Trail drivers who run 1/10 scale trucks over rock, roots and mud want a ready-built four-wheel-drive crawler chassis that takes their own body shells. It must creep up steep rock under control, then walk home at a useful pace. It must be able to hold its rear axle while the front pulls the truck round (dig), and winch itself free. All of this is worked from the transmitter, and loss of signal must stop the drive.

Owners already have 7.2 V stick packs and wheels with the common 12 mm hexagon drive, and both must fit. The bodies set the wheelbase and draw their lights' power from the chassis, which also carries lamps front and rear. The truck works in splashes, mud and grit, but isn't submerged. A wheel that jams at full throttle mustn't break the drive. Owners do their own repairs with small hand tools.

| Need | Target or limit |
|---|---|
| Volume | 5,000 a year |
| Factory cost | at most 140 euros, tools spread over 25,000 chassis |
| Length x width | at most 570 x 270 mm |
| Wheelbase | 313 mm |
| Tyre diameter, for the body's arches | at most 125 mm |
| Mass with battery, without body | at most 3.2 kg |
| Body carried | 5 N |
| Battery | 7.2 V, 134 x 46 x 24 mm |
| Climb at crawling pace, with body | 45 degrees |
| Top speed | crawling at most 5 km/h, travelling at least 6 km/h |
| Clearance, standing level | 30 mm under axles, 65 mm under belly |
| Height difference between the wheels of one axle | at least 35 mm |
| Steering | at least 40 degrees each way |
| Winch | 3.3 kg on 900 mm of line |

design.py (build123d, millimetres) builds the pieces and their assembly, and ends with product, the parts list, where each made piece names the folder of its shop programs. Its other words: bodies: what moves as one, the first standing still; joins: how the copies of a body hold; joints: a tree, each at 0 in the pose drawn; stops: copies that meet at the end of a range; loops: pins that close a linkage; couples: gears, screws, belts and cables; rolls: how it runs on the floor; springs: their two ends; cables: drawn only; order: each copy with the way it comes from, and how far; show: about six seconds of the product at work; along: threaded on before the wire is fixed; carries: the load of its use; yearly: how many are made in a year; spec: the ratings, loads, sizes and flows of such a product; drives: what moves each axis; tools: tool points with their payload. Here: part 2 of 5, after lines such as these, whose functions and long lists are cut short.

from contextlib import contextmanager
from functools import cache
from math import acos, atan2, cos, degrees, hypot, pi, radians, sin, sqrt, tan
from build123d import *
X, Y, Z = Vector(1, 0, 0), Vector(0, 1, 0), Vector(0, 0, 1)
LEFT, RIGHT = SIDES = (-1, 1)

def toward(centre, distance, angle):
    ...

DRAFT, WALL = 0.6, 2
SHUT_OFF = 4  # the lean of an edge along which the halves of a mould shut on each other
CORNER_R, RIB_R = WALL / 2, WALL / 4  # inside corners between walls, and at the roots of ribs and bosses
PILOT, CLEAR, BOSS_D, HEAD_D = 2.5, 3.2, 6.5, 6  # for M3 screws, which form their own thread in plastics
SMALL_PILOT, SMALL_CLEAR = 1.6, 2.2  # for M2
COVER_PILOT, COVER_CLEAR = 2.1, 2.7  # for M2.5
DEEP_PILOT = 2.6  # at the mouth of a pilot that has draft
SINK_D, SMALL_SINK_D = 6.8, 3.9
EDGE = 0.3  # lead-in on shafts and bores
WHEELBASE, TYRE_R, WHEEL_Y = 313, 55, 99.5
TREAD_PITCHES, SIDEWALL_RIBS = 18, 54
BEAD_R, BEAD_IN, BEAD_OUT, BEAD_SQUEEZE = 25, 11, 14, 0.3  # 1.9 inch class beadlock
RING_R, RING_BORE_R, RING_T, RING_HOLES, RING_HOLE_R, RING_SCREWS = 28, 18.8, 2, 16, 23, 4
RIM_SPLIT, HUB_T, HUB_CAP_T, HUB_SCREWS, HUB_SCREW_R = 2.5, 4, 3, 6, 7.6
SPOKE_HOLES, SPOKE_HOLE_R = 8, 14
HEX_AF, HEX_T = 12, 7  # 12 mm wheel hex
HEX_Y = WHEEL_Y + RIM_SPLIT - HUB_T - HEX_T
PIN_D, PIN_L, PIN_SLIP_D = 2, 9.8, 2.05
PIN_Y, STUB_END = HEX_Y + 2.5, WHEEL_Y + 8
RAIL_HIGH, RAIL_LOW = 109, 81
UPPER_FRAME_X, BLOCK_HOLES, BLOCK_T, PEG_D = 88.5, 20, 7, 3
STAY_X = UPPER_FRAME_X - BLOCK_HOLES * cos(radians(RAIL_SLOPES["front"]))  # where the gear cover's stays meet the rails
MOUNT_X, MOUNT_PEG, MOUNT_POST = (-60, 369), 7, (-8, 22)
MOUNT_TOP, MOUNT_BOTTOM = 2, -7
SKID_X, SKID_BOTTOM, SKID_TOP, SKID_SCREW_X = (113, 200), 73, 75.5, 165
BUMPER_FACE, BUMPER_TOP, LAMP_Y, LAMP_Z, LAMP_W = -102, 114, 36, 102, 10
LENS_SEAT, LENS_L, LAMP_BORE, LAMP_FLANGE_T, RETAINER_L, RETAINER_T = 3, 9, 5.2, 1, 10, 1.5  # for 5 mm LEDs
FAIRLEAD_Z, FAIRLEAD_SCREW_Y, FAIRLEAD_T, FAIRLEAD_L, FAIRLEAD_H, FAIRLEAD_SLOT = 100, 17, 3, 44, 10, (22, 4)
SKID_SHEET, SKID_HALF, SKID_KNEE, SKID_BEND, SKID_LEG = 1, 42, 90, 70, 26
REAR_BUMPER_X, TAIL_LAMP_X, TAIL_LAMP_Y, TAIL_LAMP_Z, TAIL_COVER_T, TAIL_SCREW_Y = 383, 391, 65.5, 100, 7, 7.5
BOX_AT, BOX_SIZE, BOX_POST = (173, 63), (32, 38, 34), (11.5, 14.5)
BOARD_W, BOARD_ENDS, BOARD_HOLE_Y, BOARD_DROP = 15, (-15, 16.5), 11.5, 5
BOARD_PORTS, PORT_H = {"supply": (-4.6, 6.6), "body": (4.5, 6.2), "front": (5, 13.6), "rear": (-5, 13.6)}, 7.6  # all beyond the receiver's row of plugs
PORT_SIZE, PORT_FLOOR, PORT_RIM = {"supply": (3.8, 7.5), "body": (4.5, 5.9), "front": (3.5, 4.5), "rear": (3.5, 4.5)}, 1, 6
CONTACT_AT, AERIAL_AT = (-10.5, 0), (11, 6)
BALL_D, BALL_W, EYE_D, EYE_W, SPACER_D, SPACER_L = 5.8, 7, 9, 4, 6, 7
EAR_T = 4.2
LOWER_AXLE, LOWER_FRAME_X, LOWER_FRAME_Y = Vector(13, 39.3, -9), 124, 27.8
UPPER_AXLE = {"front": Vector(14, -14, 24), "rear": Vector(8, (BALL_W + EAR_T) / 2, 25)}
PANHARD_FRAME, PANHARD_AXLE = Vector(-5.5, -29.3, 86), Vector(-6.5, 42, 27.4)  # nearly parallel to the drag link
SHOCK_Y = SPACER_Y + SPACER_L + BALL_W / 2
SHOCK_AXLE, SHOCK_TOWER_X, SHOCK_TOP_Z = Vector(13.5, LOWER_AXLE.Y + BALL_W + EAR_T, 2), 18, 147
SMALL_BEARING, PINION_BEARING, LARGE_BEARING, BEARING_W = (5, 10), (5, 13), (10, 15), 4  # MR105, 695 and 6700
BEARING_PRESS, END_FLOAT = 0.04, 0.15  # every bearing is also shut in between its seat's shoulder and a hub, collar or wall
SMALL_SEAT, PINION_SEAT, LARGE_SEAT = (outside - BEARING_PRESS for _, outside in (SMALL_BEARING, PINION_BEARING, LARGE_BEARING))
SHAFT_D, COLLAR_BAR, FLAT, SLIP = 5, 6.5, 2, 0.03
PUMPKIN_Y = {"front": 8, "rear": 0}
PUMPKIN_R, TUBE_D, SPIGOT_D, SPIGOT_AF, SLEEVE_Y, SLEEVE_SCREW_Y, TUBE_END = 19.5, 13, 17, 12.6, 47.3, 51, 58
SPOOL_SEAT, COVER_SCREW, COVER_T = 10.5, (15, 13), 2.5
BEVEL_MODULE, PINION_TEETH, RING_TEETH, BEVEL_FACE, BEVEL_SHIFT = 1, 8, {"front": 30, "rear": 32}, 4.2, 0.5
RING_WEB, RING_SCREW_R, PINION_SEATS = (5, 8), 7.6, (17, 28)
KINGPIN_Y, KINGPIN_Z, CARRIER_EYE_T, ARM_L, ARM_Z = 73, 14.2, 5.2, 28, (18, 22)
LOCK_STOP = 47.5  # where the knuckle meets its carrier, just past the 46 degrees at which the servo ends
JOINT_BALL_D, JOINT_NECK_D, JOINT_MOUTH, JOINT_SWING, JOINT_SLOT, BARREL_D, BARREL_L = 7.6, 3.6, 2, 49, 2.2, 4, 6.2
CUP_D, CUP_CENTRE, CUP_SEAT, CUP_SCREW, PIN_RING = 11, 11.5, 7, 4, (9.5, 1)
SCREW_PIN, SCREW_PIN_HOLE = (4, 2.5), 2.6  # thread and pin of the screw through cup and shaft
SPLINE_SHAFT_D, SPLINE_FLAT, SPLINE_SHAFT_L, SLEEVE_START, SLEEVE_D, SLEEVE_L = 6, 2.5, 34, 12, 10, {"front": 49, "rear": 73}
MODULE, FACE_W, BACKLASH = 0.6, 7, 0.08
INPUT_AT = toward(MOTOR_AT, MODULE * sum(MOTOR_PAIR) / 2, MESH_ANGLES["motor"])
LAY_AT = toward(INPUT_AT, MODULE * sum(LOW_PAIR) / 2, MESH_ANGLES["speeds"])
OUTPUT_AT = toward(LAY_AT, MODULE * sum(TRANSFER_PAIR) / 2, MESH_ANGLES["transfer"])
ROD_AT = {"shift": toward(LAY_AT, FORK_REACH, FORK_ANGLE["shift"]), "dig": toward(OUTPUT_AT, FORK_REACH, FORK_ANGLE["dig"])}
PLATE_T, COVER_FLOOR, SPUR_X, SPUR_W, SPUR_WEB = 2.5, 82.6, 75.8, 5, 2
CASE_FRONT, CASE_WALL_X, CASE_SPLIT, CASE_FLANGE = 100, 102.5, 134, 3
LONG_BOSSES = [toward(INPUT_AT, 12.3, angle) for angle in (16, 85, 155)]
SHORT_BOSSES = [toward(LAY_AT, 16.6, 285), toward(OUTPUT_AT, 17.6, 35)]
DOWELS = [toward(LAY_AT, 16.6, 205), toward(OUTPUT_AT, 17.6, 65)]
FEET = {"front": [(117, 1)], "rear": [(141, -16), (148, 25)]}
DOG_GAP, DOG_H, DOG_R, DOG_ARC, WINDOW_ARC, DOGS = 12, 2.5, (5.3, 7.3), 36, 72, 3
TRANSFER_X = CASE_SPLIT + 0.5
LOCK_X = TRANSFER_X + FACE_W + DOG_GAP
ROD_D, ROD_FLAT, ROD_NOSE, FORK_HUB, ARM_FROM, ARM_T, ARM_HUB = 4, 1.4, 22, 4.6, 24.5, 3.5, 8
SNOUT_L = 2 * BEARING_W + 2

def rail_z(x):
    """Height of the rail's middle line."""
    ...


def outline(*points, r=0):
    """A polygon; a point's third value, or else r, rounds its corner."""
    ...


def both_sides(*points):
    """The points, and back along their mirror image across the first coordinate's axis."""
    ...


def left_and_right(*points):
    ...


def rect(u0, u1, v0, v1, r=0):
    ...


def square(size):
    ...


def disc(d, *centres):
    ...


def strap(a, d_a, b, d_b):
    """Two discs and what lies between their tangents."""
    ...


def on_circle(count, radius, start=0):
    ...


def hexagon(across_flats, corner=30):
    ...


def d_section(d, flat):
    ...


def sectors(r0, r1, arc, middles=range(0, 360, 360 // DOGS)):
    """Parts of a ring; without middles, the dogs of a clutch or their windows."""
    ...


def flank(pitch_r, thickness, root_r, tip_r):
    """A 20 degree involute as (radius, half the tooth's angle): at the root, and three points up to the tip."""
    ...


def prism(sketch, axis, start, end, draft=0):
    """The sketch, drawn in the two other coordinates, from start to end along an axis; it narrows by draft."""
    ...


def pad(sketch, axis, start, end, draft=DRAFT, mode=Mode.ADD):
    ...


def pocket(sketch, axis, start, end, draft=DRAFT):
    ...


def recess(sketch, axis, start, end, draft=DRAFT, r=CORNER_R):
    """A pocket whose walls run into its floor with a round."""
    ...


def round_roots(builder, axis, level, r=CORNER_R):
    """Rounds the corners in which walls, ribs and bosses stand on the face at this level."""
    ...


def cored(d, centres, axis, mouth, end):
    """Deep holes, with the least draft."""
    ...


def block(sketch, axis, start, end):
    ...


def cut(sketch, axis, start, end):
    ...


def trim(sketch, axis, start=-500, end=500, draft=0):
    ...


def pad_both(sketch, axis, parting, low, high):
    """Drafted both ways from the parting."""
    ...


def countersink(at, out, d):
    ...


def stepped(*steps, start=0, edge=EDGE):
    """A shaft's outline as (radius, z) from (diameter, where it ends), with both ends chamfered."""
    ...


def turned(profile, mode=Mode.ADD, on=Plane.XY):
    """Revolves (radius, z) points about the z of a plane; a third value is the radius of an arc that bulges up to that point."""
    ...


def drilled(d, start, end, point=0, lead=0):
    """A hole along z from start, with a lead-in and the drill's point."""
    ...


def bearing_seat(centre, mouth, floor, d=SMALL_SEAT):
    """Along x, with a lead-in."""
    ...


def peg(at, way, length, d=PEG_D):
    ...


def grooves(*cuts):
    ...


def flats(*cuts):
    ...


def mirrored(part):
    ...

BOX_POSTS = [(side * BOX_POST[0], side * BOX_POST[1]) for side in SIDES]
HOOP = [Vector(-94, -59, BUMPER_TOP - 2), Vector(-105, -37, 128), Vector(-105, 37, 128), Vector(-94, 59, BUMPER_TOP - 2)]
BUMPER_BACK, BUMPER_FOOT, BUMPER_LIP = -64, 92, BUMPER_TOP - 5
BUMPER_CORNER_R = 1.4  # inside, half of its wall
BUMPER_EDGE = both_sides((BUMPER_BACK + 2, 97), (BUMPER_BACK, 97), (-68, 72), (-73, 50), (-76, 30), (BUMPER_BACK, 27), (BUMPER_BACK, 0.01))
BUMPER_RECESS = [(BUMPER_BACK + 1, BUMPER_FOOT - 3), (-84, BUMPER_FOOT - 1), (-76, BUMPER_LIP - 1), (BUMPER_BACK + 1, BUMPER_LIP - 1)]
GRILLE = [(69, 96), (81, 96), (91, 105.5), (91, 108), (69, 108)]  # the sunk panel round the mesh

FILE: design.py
TYRE_ROOM = [(BUMPER_BACK + 1, BUMPER_FOOT - 3), (-75, BUMPER_FOOT - 1), (BUMPER_BACK + 1, BUMPER_FOOT + 10.5)]  # at full lock


def bumper_plan(inset):
    return outline(*both_sides((BUMPER_FACE + inset, 54 - inset / 4, 8), (BUMPER_FACE + 6 + inset, 71 - inset / 2, 8), (BUMPER_FACE + 23 + inset, 96 - inset), (BUMPER_BACK + 1, 96 - inset)))


def bumper_recess():
    """Takes the floor back between the wings, whose edges lean"""
    with BuildPart() as room:
        pad(rect(-63.5, 63.5, BUMPER_FOOT - 10, BUMPER_TOP), "x", BUMPER_BACK + 1, BUMPER_FACE, SHUT_OFF)
        trim(outline(*BUMPER_RECESS), "y")
    return room.part


def make_front_bumper():
    back, foot, lip = BUMPER_BACK, BUMPER_FOOT, BUMPER_LIP
    with BuildPart() as bar:
        with BuildLine() as path:
            FilletPolyline(*HOOP, radius=12)
        with BuildSketch(Plane(HOOP[0], z_dir=HOOP[1] - HOOP[0])):
            Circle(3.2)
        sweep(path=path.line)
        trim(rect(-120, -80, BUMPER_TOP - 1.5, 140), "y")
    with BuildPart() as hollow:
        pad(outline(*left_and_right((77.5, foot + 2.2), (93.5, lip + 0.5), (93.5, BUMPER_TOP - 3))), "x", back + 1, BUMPER_FACE, 0.5)
        trim(bumper_plan(2.5), "z")
        floor, *_, roof = hollow.faces().sort_by(Axis.Z)
        fillet([edge for face in (floor, roof) for edge in face.edges() if edge.center().X < -80], BUMPER_CORNER_R)
    with BuildPart() as groove:
        pad(rect(-33, 33, HOOP[1].Z - 1.3, HOOP[1].Z + 1.3, 1), "x", -100, HOOP[1].X - 0.8, 1)
    with BuildPart() as brow:
        pad(rect(-98, 98, lip - 0.4, BUMPER_TOP), "x", back, BUMPER_FACE - 3, 0.5)
        trim(bumper_plan(-2), "z")
        chamfer(brow.faces().sort_by(Axis.Z)[-1].edges().filter_by(lambda e: e.center().X < -75), 1.2)
    with BuildPart() as panels:
        for side in SIDES:
            pad(outline(*[(side * y, z) for y, z in GRILLE]), "x", BUMPER_FACE, -76, 0.5)
        cut(bumper_plan(0.8), "z", foot, BUMPER_TOP)
    with BuildPart() as bumper:
        pad(outline(*left_and_right((79, foot), (97, lip), (97, lip + 1))), "x", back, BUMPER_FACE - 1, 0.5)
        trim(bumper_plan(0), "z")
        add(brow.part)
        add(panels.part, mode=Mode.SUBTRACT)
        for side in SIDES:
            pad(rect(side * 45, side * 53, foot + 0.5, lip + 1), "x", BUMPER_FACE + 1, BUMPER_FACE - 2, 12)
        add(hollow.part, mode=Mode.SUBTRACT)
        for side in SIDES:
            pad(rect(side * 47, side * 63, BUMPER_TOP - 2, BUMPER_TOP + 0.4), "x", -99, back, 0.5)  # the hoop's feet
        cut(outline(*BUMPER_EDGE), "z", foot - 1, BUMPER_TOP + 1)
        add(bumper_recess(), mode=Mode.SUBTRACT)
        cut(outline(*TYRE_ROOM), "y", -90, 90)
        pad(rect(-17, 17, BUMPER_TOP - 1, BUMPER_TOP + 1.2), "x", back, -70.5, 0.5)
        add(bar.part)
        add(groove.part, mode=Mode.SUBTRACT)
        for side in SIDES:
            pad(rect(side * LAMP_Y - 6.8, side * LAMP_Y + 6.8, foot + 1.5, LAMP_Z + 6.8), "x", BUMPER_FACE + 2, BUMPER_FACE + LENS_SEAT)
            cut(Pos(side * LAMP_Y, LAMP_Z) * square(LAMP_W + 0.2), "x", BUMPER_FACE - 1, BUMPER_FACE + LENS_SEAT)
            boss, boss_end = (side * (LAMP_Y - RETAINER_L), LAMP_Z), BUMPER_FACE + LENS_L + LAMP_FLANGE_T
            pad(disc(5, boss), "x", BUMPER_FACE + 2, boss_end)
            cored(SMALL_PILOT + 0.1, [boss], "x", boss_end, boss_end - 6)
            pad(disc(BOSS_D, (side * FAIRLEAD_SCREW_Y, FAIRLEAD_Z)), "x", BUMPER_FACE + 2, BUMPER_FACE + 7)
            cut(disc(PILOT, (side * FAIRLEAD_SCREW_Y, FAIRLEAD_Z)), "x", BUMPER_FACE - 1, BUMPER_FACE + 7)
            cut(disc(CLEAR, (MOUNT_X[0] + MOUNT_POST[0], side * MOUNT_POST[1])), "z", lip, BUMPER_TOP)
            cut(disc(PILOT, (-85, side * 41)), "z", lip, BUMPER_TOP)
            for row, count in enumerate((2, 3, 3, 4)):
                for k in range(count):
                    y, z = side * (74.5 + 4.8 * k - 2.4 * (row % 2)), 98 + 2.8 * row
                    cut(outline((y - 1.9, z), (y - 0.9, z - 1), (y + 0.9, z - 1), (y + 1.9, z), (y + 0.9, z + 1), (y - 0.9, z + 1)), "x", BUMPER_FACE, -76)
        cut(strap((-10, FAIRLEAD_Z), 5, (10, FAIRLEAD_Z), 5), "x", BUMPER_FACE - 1, BUMPER_FACE + 4)
    return bumper.part


def make_rear_bumper():
    front, back, foot, top, seat = REAR_BUMPER_X, 398, 89, 107, RAIL_HIGH + MOUNT_BOTTOM
    with BuildPart() as hollow:
        pad(rect(-100, 100, foot + WALL, top - WALL), "x", front, back)
        trim(outline(*both_sides((front, 98), (back - 5, 97, 3), (back - WALL, 80))), "z")
        fillet(hollow.edges().filter_by(Axis.Z, reverse=True).filter_by(lambda edge: edge.center().X > front + 1), CORNER_R)
    with BuildPart() as bumper:
        pad(rect(-100, 100, foot, top, 2), "x", front, back)
        trim(outline(*both_sides((front, 100.5), (back - 3, 99.3, 4), (back, 80))), "z")
        add(hollow.part, mode=Mode.SUBTRACT)
        for side in SIDES:
            lamp, bosses = (side * TAIL_LAMP_Y, TAIL_LAMP_Z), [(side * TAIL_LAMP_Y + k * TAIL_SCREW_Y, TAIL_LAMP_Z) for k in SIDES]
            pad(strap(bosses[0], 7, bosses[1], 7), "x", back - 1, TAIL_LAMP_X)
            pad(disc(6, *bosses), "x", TAIL_LAMP_X, front)
            cored(DEEP_PILOT, bosses, "x", front, back - 3)
            cored(LAMP_BORE, [lamp], "x", TAIL_LAMP_X, back)
            pad(rect(side * MOUNT_POST[1] - 6, side * MOUNT_POST[1] + 6, seat - 3.17, seat + 0.17), "x", back - 1, MOUNT_X[1] - MOUNT_POST[0] - 4.5, 0.5)
            cut(disc(CLEAR, (MOUNT_X[1] - MOUNT_POST[0], side * MOUNT_POST[1])), "z", seat - 4, seat + 1)
    return bumper.part


def make_tail_cover():
    """From the lamp's axis, on the face that lies on the bumper; x across, y up. Two blades hold the lamp on its seat."""
    bosses = [(side * TAIL_SCREW_Y, 0) for side in SIDES]
    with BuildPart() as cover:
        pad(rect(-21.5, 21.5, -10.5, 13, 2), "z", 0, TAIL_COVER_T, 1)
        recess(rect(-19.5, 19.5, -8.5, 11, 1.3), "z", 0, TAIL_COVER_T - WALL, 1)
        pad(disc(BOSS_D, *bosses), "z", TAIL_COVER_T - 1, 0)
        round_roots(cover, "z", TAIL_COVER_T - WALL, RIB_R)
        for side in SIDES:
            pad(rect(side * 1.8, side * 3.6, -1.5, 1.5), "z", TAIL_COVER_T - 1, REAR_BUMPER_X - TAIL_LAMP_X + LAMP_FLANGE_T)
        cored(CLEAR + 0.15, bosses, "z", 0, TAIL_COVER_T)
    return cover.part


def make_lamp_lens():
    """From its face, z into the bumper; its flange lies behind the wall."""
    with BuildPart() as lens:
        block(square(LAMP_W), "z", 0, LENS_SEAT)
        block(square(LAMP_W + 2), "z", LENS_SEAT, LENS_SEAT + 1.2)
        pad(disc(8.2), "z", LENS_SEAT, LENS_L)
        turned([(3.6, 0), (0, -1.2, -6)])
        cored(LAMP_BORE, [(0, 0)], "z", LENS_L, 1)
    return lens.part


def make_lamp_retainer():
    """From the lamp's axis; its fork straddles the lamp's legs, and holds lamp and lens against the bumper."""
    with BuildPart() as retainer:
        block(strap((0, 0), 7.6, (RETAINER_L, 0), 5), "z", 0, RETAINER_T)
        cut(rect(-5, 1.8, -0.9, 0.9), "z", 0, RETAINER_T)
        cut(disc(SMALL_CLEAR, (RETAINER_L, 0)), "z", 0, RETAINER_T)
    return retainer.part


def make_fairlead():
    reach, slot = (FAIRLEAD_L - FAIRLEAD_H) / 2, (FAIRLEAD_SLOT[0] - FAIRLEAD_SLOT[1]) / 2
    with BuildPart() as fairlead:
        block(strap((-reach, 0), FAIRLEAD_H, (reach, 0), FAIRLEAD_H), "z", 0, FAIRLEAD_T)
        cut(strap((-slot, 0), FAIRLEAD_SLOT[1], (slot, 0), FAIRLEAD_SLOT[1]), "z", 0, FAIRLEAD_T)
        chamfer(fairlead.faces().sort_by(Axis.Z)[-1].edges(), 0.6)
        cut(disc(CLEAR, *[(side * FAIRLEAD_SCREW_Y, 0) for side in SIDES]), "z", 0, FAIRLEAD_T)
    return fairlead.part


SKID_FACE = left_and_right((SKID_HALF, 0), (SKID_HALF, 4.5, 1), (23, 4.5, 1), (22, 15.5, 3))  # up from its knee


def make_front_skid():
    """From the middle of its knee, on the face that lies on the bumper; x across, y up, z out."""
    radius, line_z = 2 * SKID_SHEET, FAIRLEAD_Z - SKID_KNEE
    centre = (0, -radius)
    with BuildSketch() as bent:
        with BuildLine():
            knee = CenterArc(centre, radius + SKID_SHEET / 2, 90, SKID_BEND)
            PolarLine(knee @ 1, SKID_LEG, direction=knee % 1)
        trace(line_width=SKID_SHEET)
    with BuildPart() as skid:
        block(outline(*SKID_FACE), "z", 0, SKID_SHEET)
        block(bent.sketch, "x", -SKID_HALF, SKID_HALF)
        cut(disc(CLEAR, *[(side * FAIRLEAD_SCREW_Y, line_z) for side in SIDES]), "z", 0, SKID_SHEET)
        cut(strap((-9, line_z), 5, (9, line_z), 5), "z", 0, SKID_SHEET)
    return skid.part


def make_hook():
    """From its eye; it hangs toward -y."""
    with BuildPart() as hook:
        with BuildLine() as bend:
            neck = Line((0, -3), (4, -11.5))
            bow = JernArc(neck @ 1, neck % 1, 5, -205)
            PolarLine(bow @ 1, 3.5, direction=bow % 1)
        with BuildSketch(Plane(neck @ 0, x_dir=Z, z_dir=neck % 0)):
            Ellipse(2.3, 2.9)
        sweep(path=bend.line)
        with BuildSketch():
            Circle(4.4)
            Circle(1.5, mode=Mode.SUBTRACT)
        eye = extrude(amount=2.5, both=True, mode=Mode.PRIVATE)
        add(eye.fillet(0.8, eye.edges().filter_by(GeomType.CIRCLE)))
    return hook.part


def box_notches(out=1):
    """The leads' ways out"""
    x, y, height = BOX_SIZE[0] / 2, BOX_SIZE[1] / 2, BOX_SIZE[2]
    return [*prism(outline((-4, height), (-3.5, height - 5), (11.5, height - 5), (12, height)), "y", -y - out, 2.5 - y).solids(),
            *prism(outline((2, height), (2.5, height - 4), (9.5, height - 4), (10, height)), "x", -x - out, 2.5 - x).solids()]


def make_receiver_box():
    x, y, height = BOX_SIZE[0] / 2, BOX_SIZE[1] / 2, BOX_SIZE[2]
    with BuildPart() as box:
        pad(rect(-x, x, -y, y, 2), "z", height, 0)
        recess(rect(1.6 - x, x - 1.6, 1.6 - y, y - 1.6, 1.3), "z", height, WALL, r=0.8)
        pad(disc(BOSS_D + 0.6, *BOX_POSTS), "z", 1, height)
        for side in SIDES:
            pad(rect(side * (BOX_POST[0] - 0.4), side * (x - 0.6), side * (BOX_POST[1] - 0.4), side * (y - 0.6), 1.5), "z", 1, height)
        for mouth in (0, height):
            cored(DEEP_PILOT, BOX_POSTS, "z", mouth, height / 2)
        add(box_notches(), mode=Mode.SUBTRACT)
    return box.part


def make_receiver_lid():
    """From the middle of its underside."""
    x, y = BOX_SIZE[0] / 2, BOX_SIZE[1] / 2
    posts = [(0, side * BOARD_HOLE_Y) for side in SIDES]
    with BuildPart() as lid:
        block(rect(-x, x, -y, y, 2), "z", 0, 2.5)
        chamfer(lid.faces().sort_by(Axis.Z)[-1].edges(), 0.6)
        pad(disc(4.4, *posts), "z", 0, -BOARD_DROP)
        cut(disc(SMALL_PILOT, *posts), "z", -BOARD_DROP, 0)
        cut(disc(CLEAR, *BOX_POSTS), "z", 0, 2.5)
        for post in BOX_POSTS:
            countersink((*post, 2.5), Z, SINK_D)
        cut(Pos(*CONTACT_AT) * strap((0, -5), 4.15, (0, 5), 4.15), "z", 0, 2.5)
        cut(disc(1.5, AERIAL_AT), "z", 0, 2.5)
    return lid.part


def make_light_board():
    """Feeds the bumper lamps and the body's contacts from the receiver's 6 V"""
    with BuildPart() as board:
        block(rect(-BOARD_W / 2, BOARD_W / 2, *BOARD_ENDS, 1), "z", 0, 1.6)
        for port, at in BOARD_PORTS.items():
            u, v = PORT_SIZE[port][0] / 2, PORT_SIZE[port][1] / 2
            block(Pos(*at) * rect(-u, u, -v, v), "z", 1.6, 1.6 + PORT_RIM)
            cut(Pos(*at) * rect(0.4 - u, u - 0.4, 0.4 - v, v - 0.4), "z", 1.6 + PORT_FLOOR, 1.6 + PORT_RIM)
        for y in (4.5, 7):
            block(rect(-1.8, 1.4, y - 0.8, y + 0.8), "z", 1.6, 2.15)  # the lamps' resistors, size 1206
        cut(disc(SMALL_CLEAR, *[(0, side * BOARD_HOLE_Y) for side in SIDES]), "z", 0, 1.6)
    return board.part


# ---------------------------------------------------------------- wheels; z points outward from the tyre's middle

def tyre_ring(*points):
    with BuildPart() as ring:
        revolve(Plane.YZ * outline(*both_sides(*points)), Axis.Z)
    return ring.part


CARCASS = [(BEAD_R, BEAD_OUT), (28.3, BEAD_OUT), (28.6, 17), (37, 20.2, 10), (51.4, 18.6, 8), (52.4, 5)]
CARCASS_INSIDE = [(28.4, BEAD_IN), (30, 12.5), (30.4, 15.7), (37.2, 18.4, 8), (49.7, 17, 6.2), (50.6, 5)]
SHOULDER_R, SIDEWALL_RINGS = 9.5, [(30.5, 18.2), (38, 20.5)]  # radius and height of each raised ring


def make_tyre():
    pitch = 360 / TREAD_PITCHES
    shoulder = outline((-6.5, 22), (5.5, 22), (6.5, 12), (3, 9.5), (-2, 11.5), (-6, 9))
    centre = outline((-7.5, 6), (-2.5, 8.6), (3.5, 6.4), (7.5, 7.5), (6, 1.5), (-1, 0.6), (-5.5, 2.2))
    with BuildPart() as lugs:
        block(shoulder, "x", 43.6, TYRE_R)
        trim(outline((42, 20.4), (TYRE_R - 0.4, 20.4, SHOULDER_R), (TYRE_R - 0.4, 0), (42, 0)), "y")
        block(Pos(7, 0) * centre, "x", 49, TYRE_R + 1)
        trim(disc(2 * TYRE_R), "z")
        for y in (-2.4, 2):
            cut(outline((53.4, 12.5), (52.4, 15.6), (50.2, 18), (50.2, 22), (TYRE_R + 1, 22), (TYRE_R + 1, 12.5)), "y", y - 0.4, y + 0.4)
        cut(outline((3, 4.2), (10.5, 3.2), (10.5, 4), (3, 5)), "x", 53.2, TYRE_R + 1)
    with BuildPart() as rib:
        block(outline((39.8, 19.2), (39.8, 20.5), (43.2, 20.3), (43.2, 18.8)), "y", -1.5, 1.5)
    with BuildPart() as tyre:
        add(tyre_ring(*CARCASS))
        for r, z in SIDEWALL_RINGS:
            for side in SIDES:
                revolve(Plane.YZ * outline((r - 0.7, side * (z - 1.3)), (r - 0.3, side * z), (r + 0.3, side * z), (r + 0.7, side * (z - 1.3))), Axis.Z)
        side = [lug.rotate(Axis.Z, pitch * (k + 0.4)) for k in range(TREAD_PITCHES) for lug in lugs.solids()]
        side += [rib.solid().rotate(Axis.Z, 360 * (k + 0.4) / SIDEWALL_RIBS) for k in range(SIDEWALL_RIBS)]
        add(side + [lug.rotate(Axis.X, 180).rotate(Axis.Z, pitch * 1.13) for lug in side], clean=False)
        add(tyre_ring((BEAD_R - 1, BEAD_IN), *CARCASS_INSIDE), mode=Mode.SUBTRACT, clean=False)
    return tyre.part


def make_tyre_foam():
    with BuildPart() as foam:
        add(tyre_ring((27.6, BEAD_IN - 0.3), (30.3, 10.9), (31, 15.6), (37.2, 18.35, 8), (49.65, 16.95, 6.2), (50.58, 5)))
    return foam.part


def spoke_holes(start, end):
    cut(disc(5, *on_circle(SPOKE_HOLES, SPOKE_HOLE_R)), "z", start, end)
    for k in range(SPOKE_HOLES):
        angle = 360 * (k + 0.5) / SPOKE_HOLES
        cut(outline(toward((0, 0), 14.2, angle), toward((0, 0), 17.8, angle - 8), toward((0, 0), 17.8, angle + 8), r=0.3), "z", start, end)


def rim_dish(floor, way):
    """Floor, barrel and bead flange of a rim half."""
    flange = way * (BEAD_OUT + WALL)
    turned([(20.4, floor), (20.6, way * BEAD_OUT), (RING_R - 0.2, way * BEAD_OUT), (RING_R - 0.2, flange)])
    turned([(18.5, floor + way * WALL), (RING_BORE_R, flange)], Mode.SUBTRACT)


def make_rim_face():
    with BuildPart() as rim:
        rim_dish(RIM_SPLIT, 1)
        spoke_holes(RIM_SPLIT, RIM_SPLIT + WALL)
        cut(disc(10.4), "z", RIM_SPLIT, RIM_SPLIT + WALL)
        cut(disc(SMALL_CLEAR, *on_circle(HUB_SCREWS, HUB_SCREW_R)), "z", RIM_SPLIT, RIM_SPLIT + WALL)
        for at in on_circle(RING_SCREWS, RING_HOLE_R):
            cut(disc(SMALL_CLEAR, at), "z", BEAD_OUT, BEAD_OUT + WALL)
            countersink((*at, BEAD_OUT), -Z, SMALL_SINK_D)
    return rim.part


def make_rim_back():
    seat = RIM_SPLIT - HUB_T
    with BuildPart() as rim:
        rim_dish(RIM_SPLIT, -1)
        pad(disc(19.6), "z", RIM_SPLIT - WALL, seat - 5)
        for level in (RIM_SPLIT - WALL, -BEAD_OUT):
            round_roots(rim, "z", level)
        pocket(hexagon(HEX_AF + 0.15), "z", seat - 5, seat, 0.5)
        spoke_holes(RIM_SPLIT - WALL - CORNER_R, RIM_SPLIT)
        cut(disc(4.2), "z", seat, RIM_SPLIT)
        cored(SMALL_PILOT + 0.1, on_circle(HUB_SCREWS, HUB_SCREW_R), "z", RIM_SPLIT, seat - 5)
    return rim.part


def make_bead_spacer():
    clamp = BEAD_IN + BEAD_SQUEEZE
    with BuildPart() as spacer:
        section = both_sides((20.75, 0.8), (23.3, 0.8), (23.45, BEAD_OUT - 0.1), (BEAD_R, BEAD_OUT - 0.1), (BEAD_R, clamp), (27.35, clamp), (27.5, 0))
        revolve(Plane.XZ * outline(*section), Axis.Z)
    return spacer.part


def make_bead_ring():
    """Four of its holes are tapped M2."""
    with BuildPart() as ring:
        block(disc(2 * RING_R), "z", 0, RING_T)
        cut(disc(2 * RING_BORE_R), "z", 0, RING_T)
        cut(disc(2, *on_circle(RING_HOLES, RING_HOLE_R)), "z", 0, RING_T)
    return ring.part


def make_hub_cap():
    with BuildPart() as cap:
        turned([(10.2, 0), (10.2, HUB_CAP_T - 0.5), (9.7, HUB_CAP_T)])
        drilled(10.4, HUB_CAP_T, 0, lead=EDGE)
        cut(disc(SMALL_CLEAR, *on_circle(HUB_SCREWS, HUB_SCREW_R)), "z", 0, HUB_CAP_T)
    return cap.part


def make_wheel_hex():
    """From the face that lies on the bearing."""
    with BuildPart() as drive:
        pad(hexagon(HEX_AF), "z", 1.3, HEX_T, 0.5)
        block(disc(7.6), "z", 0, 1.3)
        cored(SHAFT_D + 0.2, [(0, 0)], "z", 0, HEX_T)
        pocket(rect(-PIN_D / 2 - 0.1, PIN_D / 2 + 0.1, -PIN_L / 2 - 0.25, PIN_L / 2 + 0.25), "z", 0, PIN_Y - HEX_Y + PIN_D / 2, 1)
    return drive.part


# ---------------------------------------------------------------- axles; x toward the gearbox

AROUND_Y = Plane((0, 0, 0), x_dir=X, z_dir=Y)
PUMPKIN = [(9.4, -17), (10.4, -13), (15.8, -6.5), (19.2, -1), (PUMPKIN_R, 5), (19.2, 10.5), (12.4, 12.8), (9.6, 17)]
SPOOL_END = SPOOL_SEAT + BEARING_W
PUMPKIN_INSIDE = [(3, -17.5), (3, -SPOOL_END - 0.4), (6.7, -SPOOL_END - 0.4), (6.7, -SPOOL_END - END_FLOAT), (7.5, -SPOOL_END - END_FLOAT), (7.5, -SPOOL_SEAT),
                  (9.2, -SPOOL_SEAT + 0.1), (14, -5.2), (17.2, 0), (17.3, 8.9), (10.2, SPOOL_SEAT - 0.1), (7.5, SPOOL_SEAT),
                  (7.5, SPOOL_END), (6.7, SPOOL_END), (6.7, SPOOL_END + 0.4), (3, SPOOL_END + 0.4), (3, 17.5)]
COVER_SCREWS = [(dy * COVER_SCREW[0], dz * COVER_SCREW[1]) for dy in SIDES for dz in SIDES]
COVER_FLANGE = both_sides((-17, 9), (-18, 12), (-17, 16.3, 2), (-2, 19), (10, 19), (17, 16.3, 2), (18, 12), (17, 9))


def tube_bore(end, side):
    """The bore of one axle tube as (radius, distance from the middle), out to its bearing's seat."""
    return [(3, side * PUMPKIN_Y[end] + 16), (3.45, TUBE_END - BEARING_W - 1), (4, TUBE_END - BEARING_W - 0.4), (4, TUBE_END - BEARING_W), (SMALL_SEAT / 2, TUBE_END - BEARING_W),
            (SMALL_SEAT / 2, TUBE_END - EDGE), (SMALL_SEAT / 2 + EDGE, TUBE_END)]


def ear(profile, y0, y1, hole_x):
    """A lug that has its full thickness at its hole, and draft."""
    more = hole_x * tan(radians(0.5))
    with BuildPart() as lug:
        pad(rect(min(y0, y1) - more, max(y0, y1) + more, -40, 40), "x", 0, 25, 0.5)
        trim(outline(*profile), "y")
    add(lug.part)


ROOT_END, ROOT_RIB_T = 27, 3  # from the bowl's middle


def tube_root(middle, side):
    """A tube flares into the bowl, with a rib toward the gearbox and one above and below."""
    out = lambda distance: middle + side * distance
    with BuildPart() as flare:
        turned([(7.7, 15), (TUBE_D / 2 - 0.1, ROOT_END)], on=Plane((0, middle, 0), x_dir=X, z_dir=side * Y))
        trim(rect(0, 30, -30, 30), "y")
    with BuildPart() as rib:
        pad(rect(-50, 50, -ROOT_RIB_T / 2, ROOT_RIB_T / 2), "x", 0, 20)
        trim(outline((4, out(7)), (15.5, out(7)), (14, out(17)), (6, out(ROOT_END)), (4, out(ROOT_END))), "z")
    add([flare.part, rib.part])
    block(outline(*both_sides((out(16), 12), (out(17.9), 12), (out(ROOT_END), 5.6))), "x", 0, COVER_T)


def axle_housing(end):
    middle, upper = PUMPKIN_Y[end], UPPER_AXLE[end]
    link, half = LOWER_AXLE, BALL_W / 2
    with BuildPart() as bowl:
        turned(PUMPKIN, on=AROUND_Y.offset(middle))
        trim(rect(0, 30, -30, 30), "y")
    with BuildPart() as housing:
        add(bowl.part)
        block(Pos(middle, 0) * outline(*COVER_FLANGE), "x", 0, COVER_T)
        pad(Pos(middle, 0) * disc(5.4, *COVER_SCREWS), "x", 0, 7.5)
        pad(disc(PINION_SEAT + 4.8, (middle, 0)), "x", 6, PINION_SEATS[0] + BEARING_W + WALL)
        pad(disc(14.4, (middle, 0)), "x", 6, PINION_SEATS[1] + BEARING_W - 0.2)
        for side in SIDES:
            tube = Plane((0, 0, 0), x_dir=X, z_dir=side * Y)
            turned([(TUBE_D / 2, side * middle + 17.1), (TUBE_D / 2, SLEEVE_Y), (SPIGOT_D / 2, SLEEVE_Y), (SPIGOT_D / 2, TUBE_END - 0.5), (SPIGOT_D / 2 - 0.5, TUBE_END)], on=tube)
            tube_root(middle, side)
            for x in SIDES:
                cut(rect(x * SPIGOT_AF / 2, x * 10, -10, 10), "y", side * SLEEVE_Y, side * TUBE_END)
            ear([(0, -13.7), (17.5, -13.5, 4.3), (17.5, -4.5, 4), (4, 4), (0, 4.2)], side * (link.Y - half - EAR_T), side * (link.Y - half), link.X)
            ear([(0, -13.7), (17.5, -13.5, 4.3), (19.5, 6, 3.5), (0, 6.3)], side * (link.Y + half), side * (link.Y + half + EAR_T), link.X)
            ear([(0, -1), (16.6, -0.8, 2.7), (16.6, 4.8, 2.7), (0, 5)], side * (link.Y + 0.5), side * (link.Y + half + 1), SHOCK_AXLE.X)  # the boss for the shock's screw
            cut(disc(CLEAR, (link.X, link.Z)), "y", side * (link.Y - half - EAR_T - 1), side * SHOCK_Y)
            cut(disc(PILOT, (SHOCK_AXLE.X, SHOCK_AXLE.Z)), "y", side * link.Y, side * SHOCK_Y)
            cut(disc(COVER_PILOT, (0, side * SLEEVE_SCREW_Y)), "z", -SPIGOT_D, SPIGOT_D)
        top = upper.Z + EYE_D / 2
        if end == "front":
            for side in SIDES:
                ear([(0, 2), (6, 4), (upper.X + 4.5, upper.Z - 4.5, 3), (upper.X + 4.5, top, 4), (0, top + 0.2)], upper.Y + side * half, upper.Y + side * (half + EAR_T), upper.X)
            cut(disc(CLEAR, (upper.X, upper.Z)), "y", upper.Y - 9, upper.Y + 9)
            _, y, z = PANHARD_AXLE
            block(outline((y - 9, 4), (y + 4.5, 4), (y + 4.3, z + 4.3, 4), (y - 4.3, z + 4.3, 4)), "x", PANHARD_AXLE.X + half, PANHARD_AXLE.X + half + EAR_T)
            cut(disc(CLEAR, (y, z)), "x", -5, 5)
        else:
            ear([(0, 15), (upper.X + 5.5, 10), (upper.X + 4.5, top, 4), (0, top + 0.2)], -EAR_T / 2, EAR_T / 2, upper.X)
            cut(disc(CLEAR, (upper.X, upper.Z)), "y", -5, 5)
        turned(PUMPKIN_INSIDE, Mode.SUBTRACT, AROUND_Y.offset(middle))
        for side in SIDES:
            turned(tube_bore(end, side), Mode.SUBTRACT, Plane((0, 0, 0), x_dir=X, z_dir=side * Y))
        pocket(disc(PINION_SEAT + 0.9, (middle, 0)), "x", 6, PINION_SEATS[0])
        pocket(disc(8.6, (middle, 0)), "x", PINION_SEATS[0], PINION_SEATS[1])
        bearing_seat((middle, 0), PINION_SEATS[0], PINION_SEATS[0] + BEARING_W, PINION_SEAT)
        bearing_seat((middle, 0), PINION_SEATS[1] + BEARING_W - 0.2, PINION_SEATS[1])
        cut(Pos(middle, 0) * disc(COVER_PILOT, *COVER_SCREWS), "x", 0, 6.3)
    return housing.part


def make_front_axle_housing():
    return axle_housing("front")


def make_rear_axle_housing():
    return axle_housing("rear")


def make_axle_cover():
    with BuildPart() as cover:
        turned(PUMPKIN, on=AROUND_Y)
        trim(rect(-30, 0, -30, 30), "y")
        block(outline(*COVER_FLANGE), "x", 0, -COVER_T)
        turned(PUMPKIN_INSIDE, Mode.SUBTRACT, AROUND_Y)
        pocket(disc(5.1, *COVER_SCREWS), "x", -PUMPKIN_R, -COVER_T)
        cut(disc(COVER_CLEAR, *COVER_SCREWS), "x", -COVER_T, 0)
    return cover.part


def bevel_gaps(teeth, mate, shift):
    cone, pitch_r = atan2(teeth, mate), BEVEL_MODULE * teeth / 2
    virtual_r, height = pitch_r / cos(cone), BEVEL_MODULE * (0.85 + shift)
    side = flank(virtual_r, BEVEL_MODULE * (pi / 2 + 2 * shift * tan(radians(20))) - 0.08, virtual_r + height - 2.1 * BEVEL_MODULE, virtual_r + height)
    half_pitch = degrees(pi * BEVEL_MODULE / 2 / virtual_r)
    flat = [toward((-virtual_r, 0), r, half_pitch - half) for r, half in side]
    flat.append((flat[-1][0] + 0.8, flat[-1][1]))
    heel, out = Vector(pitch_r, 0, BEVEL_MODULE * mate / 2), Vector(cos(cone), 0, -sin(cone))

    def section(size):
        edges, at = [], lambda k, hand: (heel + out * flat[k][0] + Y * hand * flat[k][1]) * size
        for hand in SIDES:
            edges += [Edge.make_three_point_arc(at(1, hand), at(2, hand), at(3, hand)), Edge.make_line(at(3, hand), at(4, hand))]
            edges += [Edge.make_line(at(0, hand), at(1, hand))] if flat[0] != flat[1] else []
        return Wire([*edges, Edge.make_line(at(0, -1), at(0, 1)), Edge.make_line(at(4, -1), at(4, 1))])

    gap = Solid.make_loft([section(0.6), section(1.15)], ruled=True)
    add([Rot(0, 0, 360 * (k + 0.5) / teeth) * gap for k in range(teeth)], mode=Mode.SUBTRACT)


def bevel_tips(teeth, mate, shift):
    """(radius, z) of the teeth's tips at toe and heel."""
    cone, height = atan2(teeth, mate), BEVEL_MODULE * (0.85 + shift)
    r, z = BEVEL_MODULE * teeth / 2 + height * cos(cone), BEVEL_MODULE * mate / 2 - height * sin(cone)
    toe = 1 - BEVEL_FACE / hypot(r, z)
    return (r * toe, z * toe), (r, z)


PINION_END = PINION_SEATS[1] + BEARING_W + CUP_SEAT
PINION_PIN_Z = PINION_END - CUP_SEAT + CUP_SCREW


def screw_pin_hole(z):
    cut(disc(SCREW_PIN_HOLE, (0, z)), "x", -CUP_D, CUP_D)


def pinion(end, journal=SHAFT_D, cross_drilled=True):
    toe, heel = bevel_tips(PINION_TEETH, RING_TEETH[end], BEVEL_SHIFT)
    with BuildPart() as gear:
        turned([toe, heel, (heel[0], heel[1] + 0.5), (3.1, heel[1] + 0.5), (3.1, PINION_SEATS[0])])
        bevel_gaps(PINION_TEETH, RING_TEETH[end], BEVEL_SHIFT)
        turned([(journal / 2, PINION_SEATS[0]), (journal / 2, PINION_END - EDGE), (SHAFT_D / 2 - EDGE, PINION_END)])
        if cross_drilled:
            screw_pin_hole(PINION_PIN_Z)
    return gear.part


def make_front_pinion():
    return pinion("front")


def make_rear_pinion():
    return pinion("rear")


def ring_gear(end):
    toe, heel = bevel_tips(RING_TEETH[end], PINION_TEETH, -BEVEL_SHIFT)
    with BuildPart() as gear:
        turned([(toe[0] - 0.6, RING_WEB[0]), toe, heel, (heel[0] + 0.1, RING_WEB[1]), (5.65, RING_WEB[1]), (5.65, SPOOL_SEAT)])
        bevel_gaps(RING_TEETH[end], PINION_TEETH, -BEVEL_SHIFT)
        cut(disc(LARGE_BEARING[0] + 0.1), "z", 0, SPOOL_SEAT)
        cut(disc(SMALL_CLEAR, *on_circle(4, RING_SCREW_R, 45)), "z", *RING_WEB)
    return gear.part


def make_front_ring_gear():
    return ring_gear("front")


def make_rear_ring_gear():
    return ring_gear("rear")


SPOOL_FLANGE_D, SPOOL_BODY_D = 19.6, 11.5


def shaft_hole():
    return d_section(SHAFT_D + 2 * SLIP, FLAT + SLIP)


def make_spool(screw_hole=2, stock=0):
    journal = LARGE_BEARING[0] / 2 + stock
    lead_in = lambda way: [(LARGE_BEARING[0] / 2 - EDGE, way * SPOOL_END), (journal, way * (SPOOL_END - EDGE - stock))]
    with BuildPart() as spool:
        turned([*lead_in(-1), (journal, -SPOOL_SEAT), (SPOOL_BODY_D / 2, -SPOOL_SEAT), (SPOOL_BODY_D / 2, 0), (SPOOL_FLANGE_D / 2, 0), (SPOOL_FLANGE_D / 2, RING_WEB[0]), (journal, RING_WEB[0]), *lead_in(1)[::-1]])
        cut(shaft_hole(), "z", -SPOOL_END, SPOOL_END)
        cut(disc(screw_hole, *on_circle(4, RING_SCREW_R, 45)), "z", 0, RING_WEB[0])
    return spool.part


HUB_R, HUB_AF, SLEEVE_SEAT = 11.5, 17.2, 11


def hub_outline():
    with BuildSketch() as section:
        Circle(HUB_R)
        Rectangle(HUB_AF, 3 * HUB_R, mode=Mode.INTERSECT)
    return section.sketch


def sleeve(far):
    """The socket that is screwed on the end of an axle tube; y from the axle's middle."""
    pad(hub_outline(), "y", TUBE_END, SLEEVE_Y)
    with BuildSketch() as socket:
        Circle(SPIGOT_D / 2 + 0.12)
        Rectangle(SPIGOT_AF + 0.24, 20, mode=Mode.INTERSECT)
    pocket(socket.sketch, "y", SLEEVE_Y, TUBE_END, 0.5)
    cut(disc(8.6), "y", TUBE_END, far)
    cut(disc(COVER_CLEAR, (0, SLEEVE_SCREW_Y)), "z", -HUB_R, HUB_R)
    for side in SIDES:
        cut(rect(-5, 5, side * SLEEVE_SEAT, side * 13), "y", SLEEVE_Y, SLEEVE_SCREW_Y + HEAD_D / 2)

def make_knuckle_carrier():
    top = KINGPIN_Z + CARRIER_EYE_T
    with BuildPart() as arms:
        for side in SIDES:
            pad(rect(-5, 5, side * (KINGPIN_Z + 0.05), side * top), "y", TUBE_END, KINGPIN_Y + 5, 0.5)
        trim(strap((0, TUBE_END - 5), 9.8, (0, KINGPIN_Y), 8.6), "z")
    with BuildPart() as carrier:
        add(arms.part)
        block(hub_outline(), "y", TUBE_END, TUBE_END + 2)
        block(rect(-4.7, 4.7, -top, top), "y", TUBE_END - 2, TUBE_END + 2)
        sleeve(TUBE_END + 2)
        cut(disc(BUSH_D + 0.2, (0, KINGPIN_Y)), "z", -top, top)
    return carrier.part


def make_rear_hub():
    seat = HEX_Y - BEARING_W
    with BuildPart() as hub:
        block(hub_outline(), "y", TUBE_END, TUBE_END + 2)
        turned([(8.5, TUBE_END + 2), (7.8, TUBE_END + 5), (7, HEX_Y + 1)], on=AROUND_Y)
        sleeve(HEX_Y + 1)
        turned([(5.5, TUBE_END), (SMALL_SEAT / 2 + 0.1, seat - 0.5), (SMALL_SEAT / 2, seat), (SMALL_SEAT / 2, HEX_Y)], Mode.SUBTRACT, AROUND_Y)
    return hub.part


KNUCKLE_SEAT, CARRIER_CORNER = -1.5, (HUB_AF / 2, KINGPIN_Y - TUBE_END - 2)
STOP_FACE = -hypot(*CARRIER_CORNER) * cos(atan2(*CARRIER_CORNER) + radians(LOCK_STOP))


@cache
def make_knuckle_right():
    """From its kingpin. The tie rod's ball lies under its arm and the drag link's on top; the web under the arm is the steering's stop."""
    end, (low, high) = HEX_Y - KINGPIN_Y, ARM_Z
    with BuildPart() as arm:
        pad_both(outline((-ARM_L - 4, low), (-ARM_L - 4, high), (-19, high), (-4.5, 7), (-8.5, 4), (-21, low)), "y", 0, -4, 8)
        trim(outline((-ARM_L - 3.7, -3.7, 3.6), (-ARM_L + 2.5, -3.7), (-ARM_L + 5, STOP_FACE), (0, STOP_FACE), (0, 7.6), (-12, 7.6), (-ARM_L - 3.7, 3, 3)), "z")
    with BuildPart() as knuckle:
        turned([(9.6, KNUCKLE_SEAT), (9.7, 0), (9.6, 3.5), (8.2, 6), (7.1, end - 0.2)], on=AROUND_Y)
        block(disc(BOSS_D), "z", -KINGPIN_Z, KINGPIN_Z)
        add(arm.part)
        block(outline((-8.5, -1), (-17, 3), (-17, 15), (-8, 6)), "y", STOP_FACE, 1)
        turned([(LARGE_SEAT / 2 + EDGE, -4), (LARGE_SEAT / 2 + EDGE, KNUCKLE_SEAT), (LARGE_SEAT / 2, KNUCKLE_SEAT + EDGE), (LARGE_SEAT / 2, KNUCKLE_SEAT + BEARING_W), (6.7, KNUCKLE_SEAT + BEARING_W),
                (5.6, 6.5), (4.05, 8), (4.2, end - BEARING_W), (SMALL_SEAT / 2, end - BEARING_W), (SMALL_SEAT / 2, end - 0.2 - EDGE), (SMALL_SEAT / 2 + EDGE + 0.2, end)], Mode.SUBTRACT, AROUND_Y)
        cut(disc(PILOT), "z", -KINGPIN_Z, KINGPIN_Z)
        cut(disc(CLEAR, (-ARM_L, 0)), "z", low - 1, high + 1)
    return knuckle.part


def make_knuckle_left():
    return mirrored(make_knuckle_right())


BUSH_D, BUSH_L, BUSH_BORE = 4.4, 6, 3.1
KINGPIN_BUSH = stepped((BUSH_D, BUSH_L - 0.7), (6.5, BUSH_L), edge=0.2)


def make_kingpin_bush():
    with BuildPart() as bush:
        turned(KINGPIN_BUSH)
        drilled(BUSH_BORE, 0, BUSH_L)
    return bush.part


def ball_shaft_outline(d, length):
    """From the centre of its ball."""
    r, neck = JOINT_BALL_D / 2, JOINT_NECK_D / 2
    back = toward((0, 0), r, 50)
    return [toward((0, 0), r, -45), (*back, r), (neck, back[1] + (back[0] - neck) / tan(radians(50))), (neck, 6.3), (d / 2, 6.3 + d / 2 - neck), (d / 2, length - EDGE), (d / 2 - EDGE, length)]


SLOT_APEX = JOINT_SLOT / 2 / cos(radians(JOINT_SWING))
BALL_SHAFTS = {  # diameter, length, height and length of the flat
    "centre": (SPLINE_SHAFT_D, SPLINE_SHAFT_L, SPLINE_FLAT, SPLINE_SHAFT_L - SLEEVE_START),
    LEFT: (SHAFT_D, KINGPIN_Y + PUMPKIN_Y["front"] - 0.5, FLAT, 15),
    RIGHT: (SHAFT_D, KINGPIN_Y - PUMPKIN_Y["front"] - 0.5, FLAT, 15),
}


def ball_shaft(d, length, flat, flat_l):
    """The barrel lies along x; the cross pin swings in the slot."""
    reach = 5 / tan(radians(90 - JOINT_SWING))
    with BuildPart() as shaft:
        turned(ball_shaft_outline(d, length))
        cut(outline((0, SLOT_APEX), (5, SLOT_APEX + reach), (5, -5), (-5, -5), (-5, SLOT_APEX + reach)), "x", -JOINT_SLOT / 2, JOINT_SLOT / 2)
        cut(disc(BARREL_D), "x", -5, 5)
        flats((flat, length - flat_l, length))
    return shaft.part


def make_centre_shaft():
    return ball_shaft(*BALL_SHAFTS["centre"])


def make_front_shaft_left():
    return ball_shaft(*BALL_SHAFTS[LEFT])


def make_front_shaft_right():
    return ball_shaft(*BALL_SHAFTS[RIGHT])


JOINT_BARREL = stepped((BARREL_D - 0.12, BARREL_L / 2), start=-BARREL_L / 2, edge=0.2)


def make_joint_barrel():
    with BuildPart() as barrel:
        turned(JOINT_BARREL)
        cut(disc(PIN_SLIP_D), "x", -3, 3)
    return barrel.part


SOCKET_D, SOCKET_END, SOCKET_LEAD = JOINT_BALL_D + 0.1, 4, 1.2


def joint_socket():
    drilled(SOCKET_D, -JOINT_MOUTH, SOCKET_END, lead=SOCKET_LEAD)
    cut(disc(PIN_SLIP_D), "x", -CUP_D, CUP_D)


DRIVE_CUP = [(CUP_D / 2 - 0.2, -JOINT_MOUTH), (CUP_D / 2, 0.2 - JOINT_MOUTH), (CUP_D / 2, CUP_CENTRE - 1.3), (CUP_D / 2 - 0.8, CUP_CENTRE - 0.5), (3.8, CUP_CENTRE - 0.5), (3.8, CUP_CENTRE)]
CUP_BORE, CUP_GROOVE = SHAFT_D + SLIP, (PIN_L + 0.1, -0.55, 0.55)


def make_drive_cup():
    """From the centre of its joint; a ring in the groove keeps the pin in, and a screw pin through cup and shaft carries the drive."""
    with BuildPart() as cup:
        turned(DRIVE_CUP)
        grooves(CUP_GROOVE)
        joint_socket()
        drilled(CUP_BORE, SOCKET_END, CUP_CENTRE)
        screw_pin_hole(CUP_CENTRE - CUP_SCREW)
        cut(disc(SCREW_PIN[0], (0, CUP_CENTRE - CUP_SCREW)), "x", 0, CUP_D)
    return cup.part


def wheel_end(y0):
    """The steps of a shaft from its outer bearing to the wheel nut's M4 thread."""
    return [(SHAFT_D, HEX_Y + HEX_T - 0.3 - y0), (4, STUB_END - y0)]


SOCKET_WALL_END = SOCKET_END + 1.5
STUB_AXLE = stepped((CUP_D, KNUCKLE_SEAT), (LARGE_BEARING[0], SOCKET_WALL_END), (COLLAR_BAR, HEX_Y - BEARING_W - KINGPIN_Y), *wheel_end(KINGPIN_Y), start=-JOINT_MOUTH, edge=0.2)


def make_stub_axle():
    with BuildPart() as stub:
        turned(STUB_AXLE)
        joint_socket()
        cut(disc(PIN_SLIP_D, (0, PIN_Y - KINGPIN_Y)), "x", -5, 5)
    return stub.part


REAR_SHAFT, REAR_SHAFT_FLAT = stepped((SHAFT_D, TUBE_END), (COLLAR_BAR, HEX_Y - BEARING_W), *wheel_end(0), start=0.5), (FLAT, 0.5, 15.5)


def make_rear_shaft():
    with BuildPart() as shaft:
        turned(REAR_SHAFT)
        flats(REAR_SHAFT_FLAT)
        cut(disc(PIN_SLIP_D, (0, PIN_Y)), "x", -5, 5)
    return shaft.part


SLEEVE_BORE, SLEEVE_SCREW_Z = (SPLINE_SHAFT_D + 0.1, SPLINE_FLAT + 0.05), 6


def shaft_sleeve(end):
    with BuildPart() as tube:
        block(disc(SLEEVE_D), "z", 0, SLEEVE_L[end])
        cut(d_section(*SLEEVE_BORE), "z", 0, SLEEVE_L[end])
        cut(disc(2.5, (0, SLEEVE_SCREW_Z)), "x", 0, SLEEVE_D)
    return tube.part


def make_front_sleeve():
    return shaft_sleeve("front")


def make_rear_sleeve():
    return shaft_sleeve("rear")


# ---------------------------------------------------------------- gearbox; shafts and gears lie along their z, flats toward their x

def lobes(start, end, *rounds):
    """Discs along x, with a round where they run into each other."""
    on_rims = lambda v: sum(abs(hypot(v.X - y, v.Y - z) - r) < 0.001 for (y, z), r in rounds)
    with BuildSketch() as plan:
        for centre, r in rounds:
            add(Pos(*centre) * Rot(0, 0, 90) * disc(2 * r))
        if valleys := plan.vertices().filter_by(lambda v: on_rims(v) > 1):
            fillet(valleys, CORNER_R)
    pad(plan.sketch, "x", start, end)


def hubs(start, end, *rounds, root=CORNER_R):
    """They stand on the face at start, with a round at their root."""
    length = abs(end - start)
    for centre, r in rounds:
        turned([(r + root, 0), (r, root, -root), (r - (length - root) * tan(radians(DRAFT)), length)], on=Plane((start, *centre), x_dir=Y, z_dir=X * (end - start)))


def chambers(end, *rounds):
    """From the split of the cases."""
    for centre, r in rounds:
        recess(disc(2 * r, centre), "x", CASE_SPLIT, end)


FOOT_HOLE = 8.2


def foot_plan(x, y):
    """A foot runs on to the split as a rib."""
    end = x + (BOSS_D if x > CASE_SPLIT else -BOSS_D) / 2
    return outline((CASE_SPLIT, y - 3.45), (end, y - BOSS_D / 2, 2.5), (end, y + BOSS_D / 2, 2.5), (CASE_SPLIT, y + 3.45))


def foot_hollows(feet):
    reach = lambda x: 1 if x > CASE_SPLIT else -1
    return [prism(rect(CASE_SPLIT + 2 * reach(x), x - 3 * reach(x), y - 1.4, y + 1.4, 0.8), "z", SKID_TOP, SKID_TOP + 4.5, 1).solid() for x, y in feet if abs(x - CASE_SPLIT) > 10]


def case_feet(feet, top):
    for foot in feet:
        with BuildPart() as rib:
            pad(rect(-40, 40, SKID_TOP - 2, top), "x", CASE_SPLIT, 2 * foot[0] - CASE_SPLIT, 1)
            trim(foot_plan(*foot), "z", SKID_TOP, top)
        add(rib.part)
    add(foot_hollows(feet), mode=Mode.SUBTRACT)


def make_front_gear_case():
    snout, boss = CASE_SPLIT - SNOUT_L + 0.2, CASE_WALL_X - BEARING_W - WALL
    with BuildPart() as case:
        lobes(CASE_SPLIT, CASE_FRONT, (INPUT_AT, 10.7), (LAY_AT, 15), (ROD_AT["shift"], 6.4), *[(at, BOSS_D / 2) for at in LONG_BOSSES])
        lobes(CASE_SPLIT, CASE_SPLIT - CASE_FLANGE, (OUTPUT_AT, 16), (ROD_AT["dig"], 6.6), *[(at, BOSS_D / 2) for at in DOWELS])
        lobes(CASE_SPLIT, snout, *[(at, BOSS_D / 2) for at in SHORT_BOSSES])
        hubs(CASE_SPLIT - CASE_FLANGE, snout, (OUTPUT_AT, 7.2), (ROD_AT["dig"], 3.9))
        hubs(CASE_FRONT, boss, (LAY_AT, 7), (ROD_AT["shift"], 4))
        hubs(CASE_FRONT, boss, (INPUT_AT, 7), root=RIB_R)  # the pilot of the gear cover's neck
        case_feet(FEET["front"], 88)
        chambers(CASE_WALL_X, (INPUT_AT, 8.8), (LAY_AT, 13.1), (ROD_AT["shift"], 4.6))
        for centre in (INPUT_AT, LAY_AT):
            bearing_seat(centre, CASE_WALL_X, CASE_WALL_X - BEARING_W)
            cut(disc(8.4, centre), "x", CASE_WALL_X - BEARING_W - 0.5, CASE_WALL_X)
        cut(disc(6, INPUT_AT), "x", boss, CASE_WALL_X)
        cut(disc(8.4, OUTPUT_AT), "x", snout, CASE_SPLIT)
        bearing_seat(OUTPUT_AT, snout, CASE_SPLIT - SNOUT_L + BEARING_W)
        bearing_seat(OUTPUT_AT, CASE_SPLIT, CASE_SPLIT - BEARING_W)
        cut(disc(PEG_D + 0.1, *DOWELS), "x", CASE_SPLIT - CASE_FLANGE, CASE_SPLIT)
        cut(disc(ROD_D + 0.2, ROD_AT["shift"]), "x", boss, CASE_WALL_X)
        cored(ROD_D + 0.36, [ROD_AT["dig"]], "x", CASE_SPLIT, snout)
        pocket(disc(ROD_D + 0.8, ROD_AT["dig"]), "x", CASE_FRONT, snout)
        for mouth in (CASE_FRONT, CASE_SPLIT):
            cored(DEEP_PILOT, LONG_BOSSES, "x", mouth, (CASE_FRONT + CASE_SPLIT) / 2)
        cored(DEEP_PILOT, SHORT_BOSSES, "x", CASE_SPLIT, snout)
        cut(disc(PILOT, *FEET["front"]), "z", SKID_TOP, SKID_TOP + FOOT_HOLE)
    return case.part


def make_rear_gear_case():
    floor, flange, snout = TRANSFER_X + FACE_W + 0.5, CASE_SPLIT + CASE_FLANGE, LOCK_X + SNOUT_L - 0.2
    with BuildPart() as case:
        lobes(CASE_SPLIT, flange, (INPUT_AT, 10.7), (LAY_AT, 15), (ROD_AT["shift"], 6.4), *[(at, BOSS_D / 2) for at in LONG_BOSSES + SHORT_BOSSES + DOWELS])
        for at in DOWELS:
            peg((CASE_SPLIT, *at), -X, CASE_FLANGE - 0.2)
        lobes(CASE_SPLIT, floor + WALL, (OUTPUT_AT, 16))
        lobes(CASE_SPLIT, LOCK_X + WALL, (OUTPUT_AT, 14.8), (ROD_AT["dig"], 6.6))
        hubs(flange, floor + WALL, (LAY_AT, 11.6))
        hubs(flange, flange + 3, (INPUT_AT, 6.8))
        hubs(floor + WALL, floor + BEARING_W + WALL, (LAY_AT, 7))
        hubs(LOCK_X + WALL, snout, (OUTPUT_AT, 7.2), (ROD_AT["dig"], 3.9))
        case_feet(FEET["rear"], 86.5)
        chambers(floor, (LAY_AT, 9.7), (OUTPUT_AT, 14))
        chambers(LOCK_X, (OUTPUT_AT, 12.9), (ROD_AT["dig"], 4.7))
        block(Pos(*OUTPUT_AT) * Rot(0, 0, OUTPUT_TURN) * sectors(*DOG_R, DOG_ARC), "x", LOCK_X - DOG_H, LOCK_X)  # the dig's lock
        for centre, x in ((INPUT_AT, CASE_SPLIT), (LAY_AT, floor), (OUTPUT_AT, LOCK_X)):
            bearing_seat(centre, x, x + BEARING_W)
            cut(disc(8.4, centre), "x", x, x + BEARING_W + 0.5)
        bearing_seat(OUTPUT_AT, snout, LOCK_X + SNOUT_L - BEARING_W)
        cut(disc(8.4, OUTPUT_AT), "x", LOCK_X, snout)
        cut(disc(ROD_D + 0.2, ROD_AT["shift"]), "x", CASE_SPLIT, flange)
        cored(ROD_D + 0.36, [ROD_AT["dig"]], "x", LOCK_X, snout)
        cut(disc(CLEAR, *LONG_BOSSES, *SHORT_BOSSES), "x", CASE_SPLIT, flange)
        pocket(disc(HEAD_D + 0.4, *LONG_BOSSES, *SHORT_BOSSES), "x", LOCK_X + WALL, flange)
        cut(disc(PILOT, *FEET["rear"]), "z", SKID_TOP, SKID_TOP + FOOT_HOLE)
    return case.part


COVER_BACK, STAY_Z = COVER_FLOOR + WALL, rail_z(STAY_X)
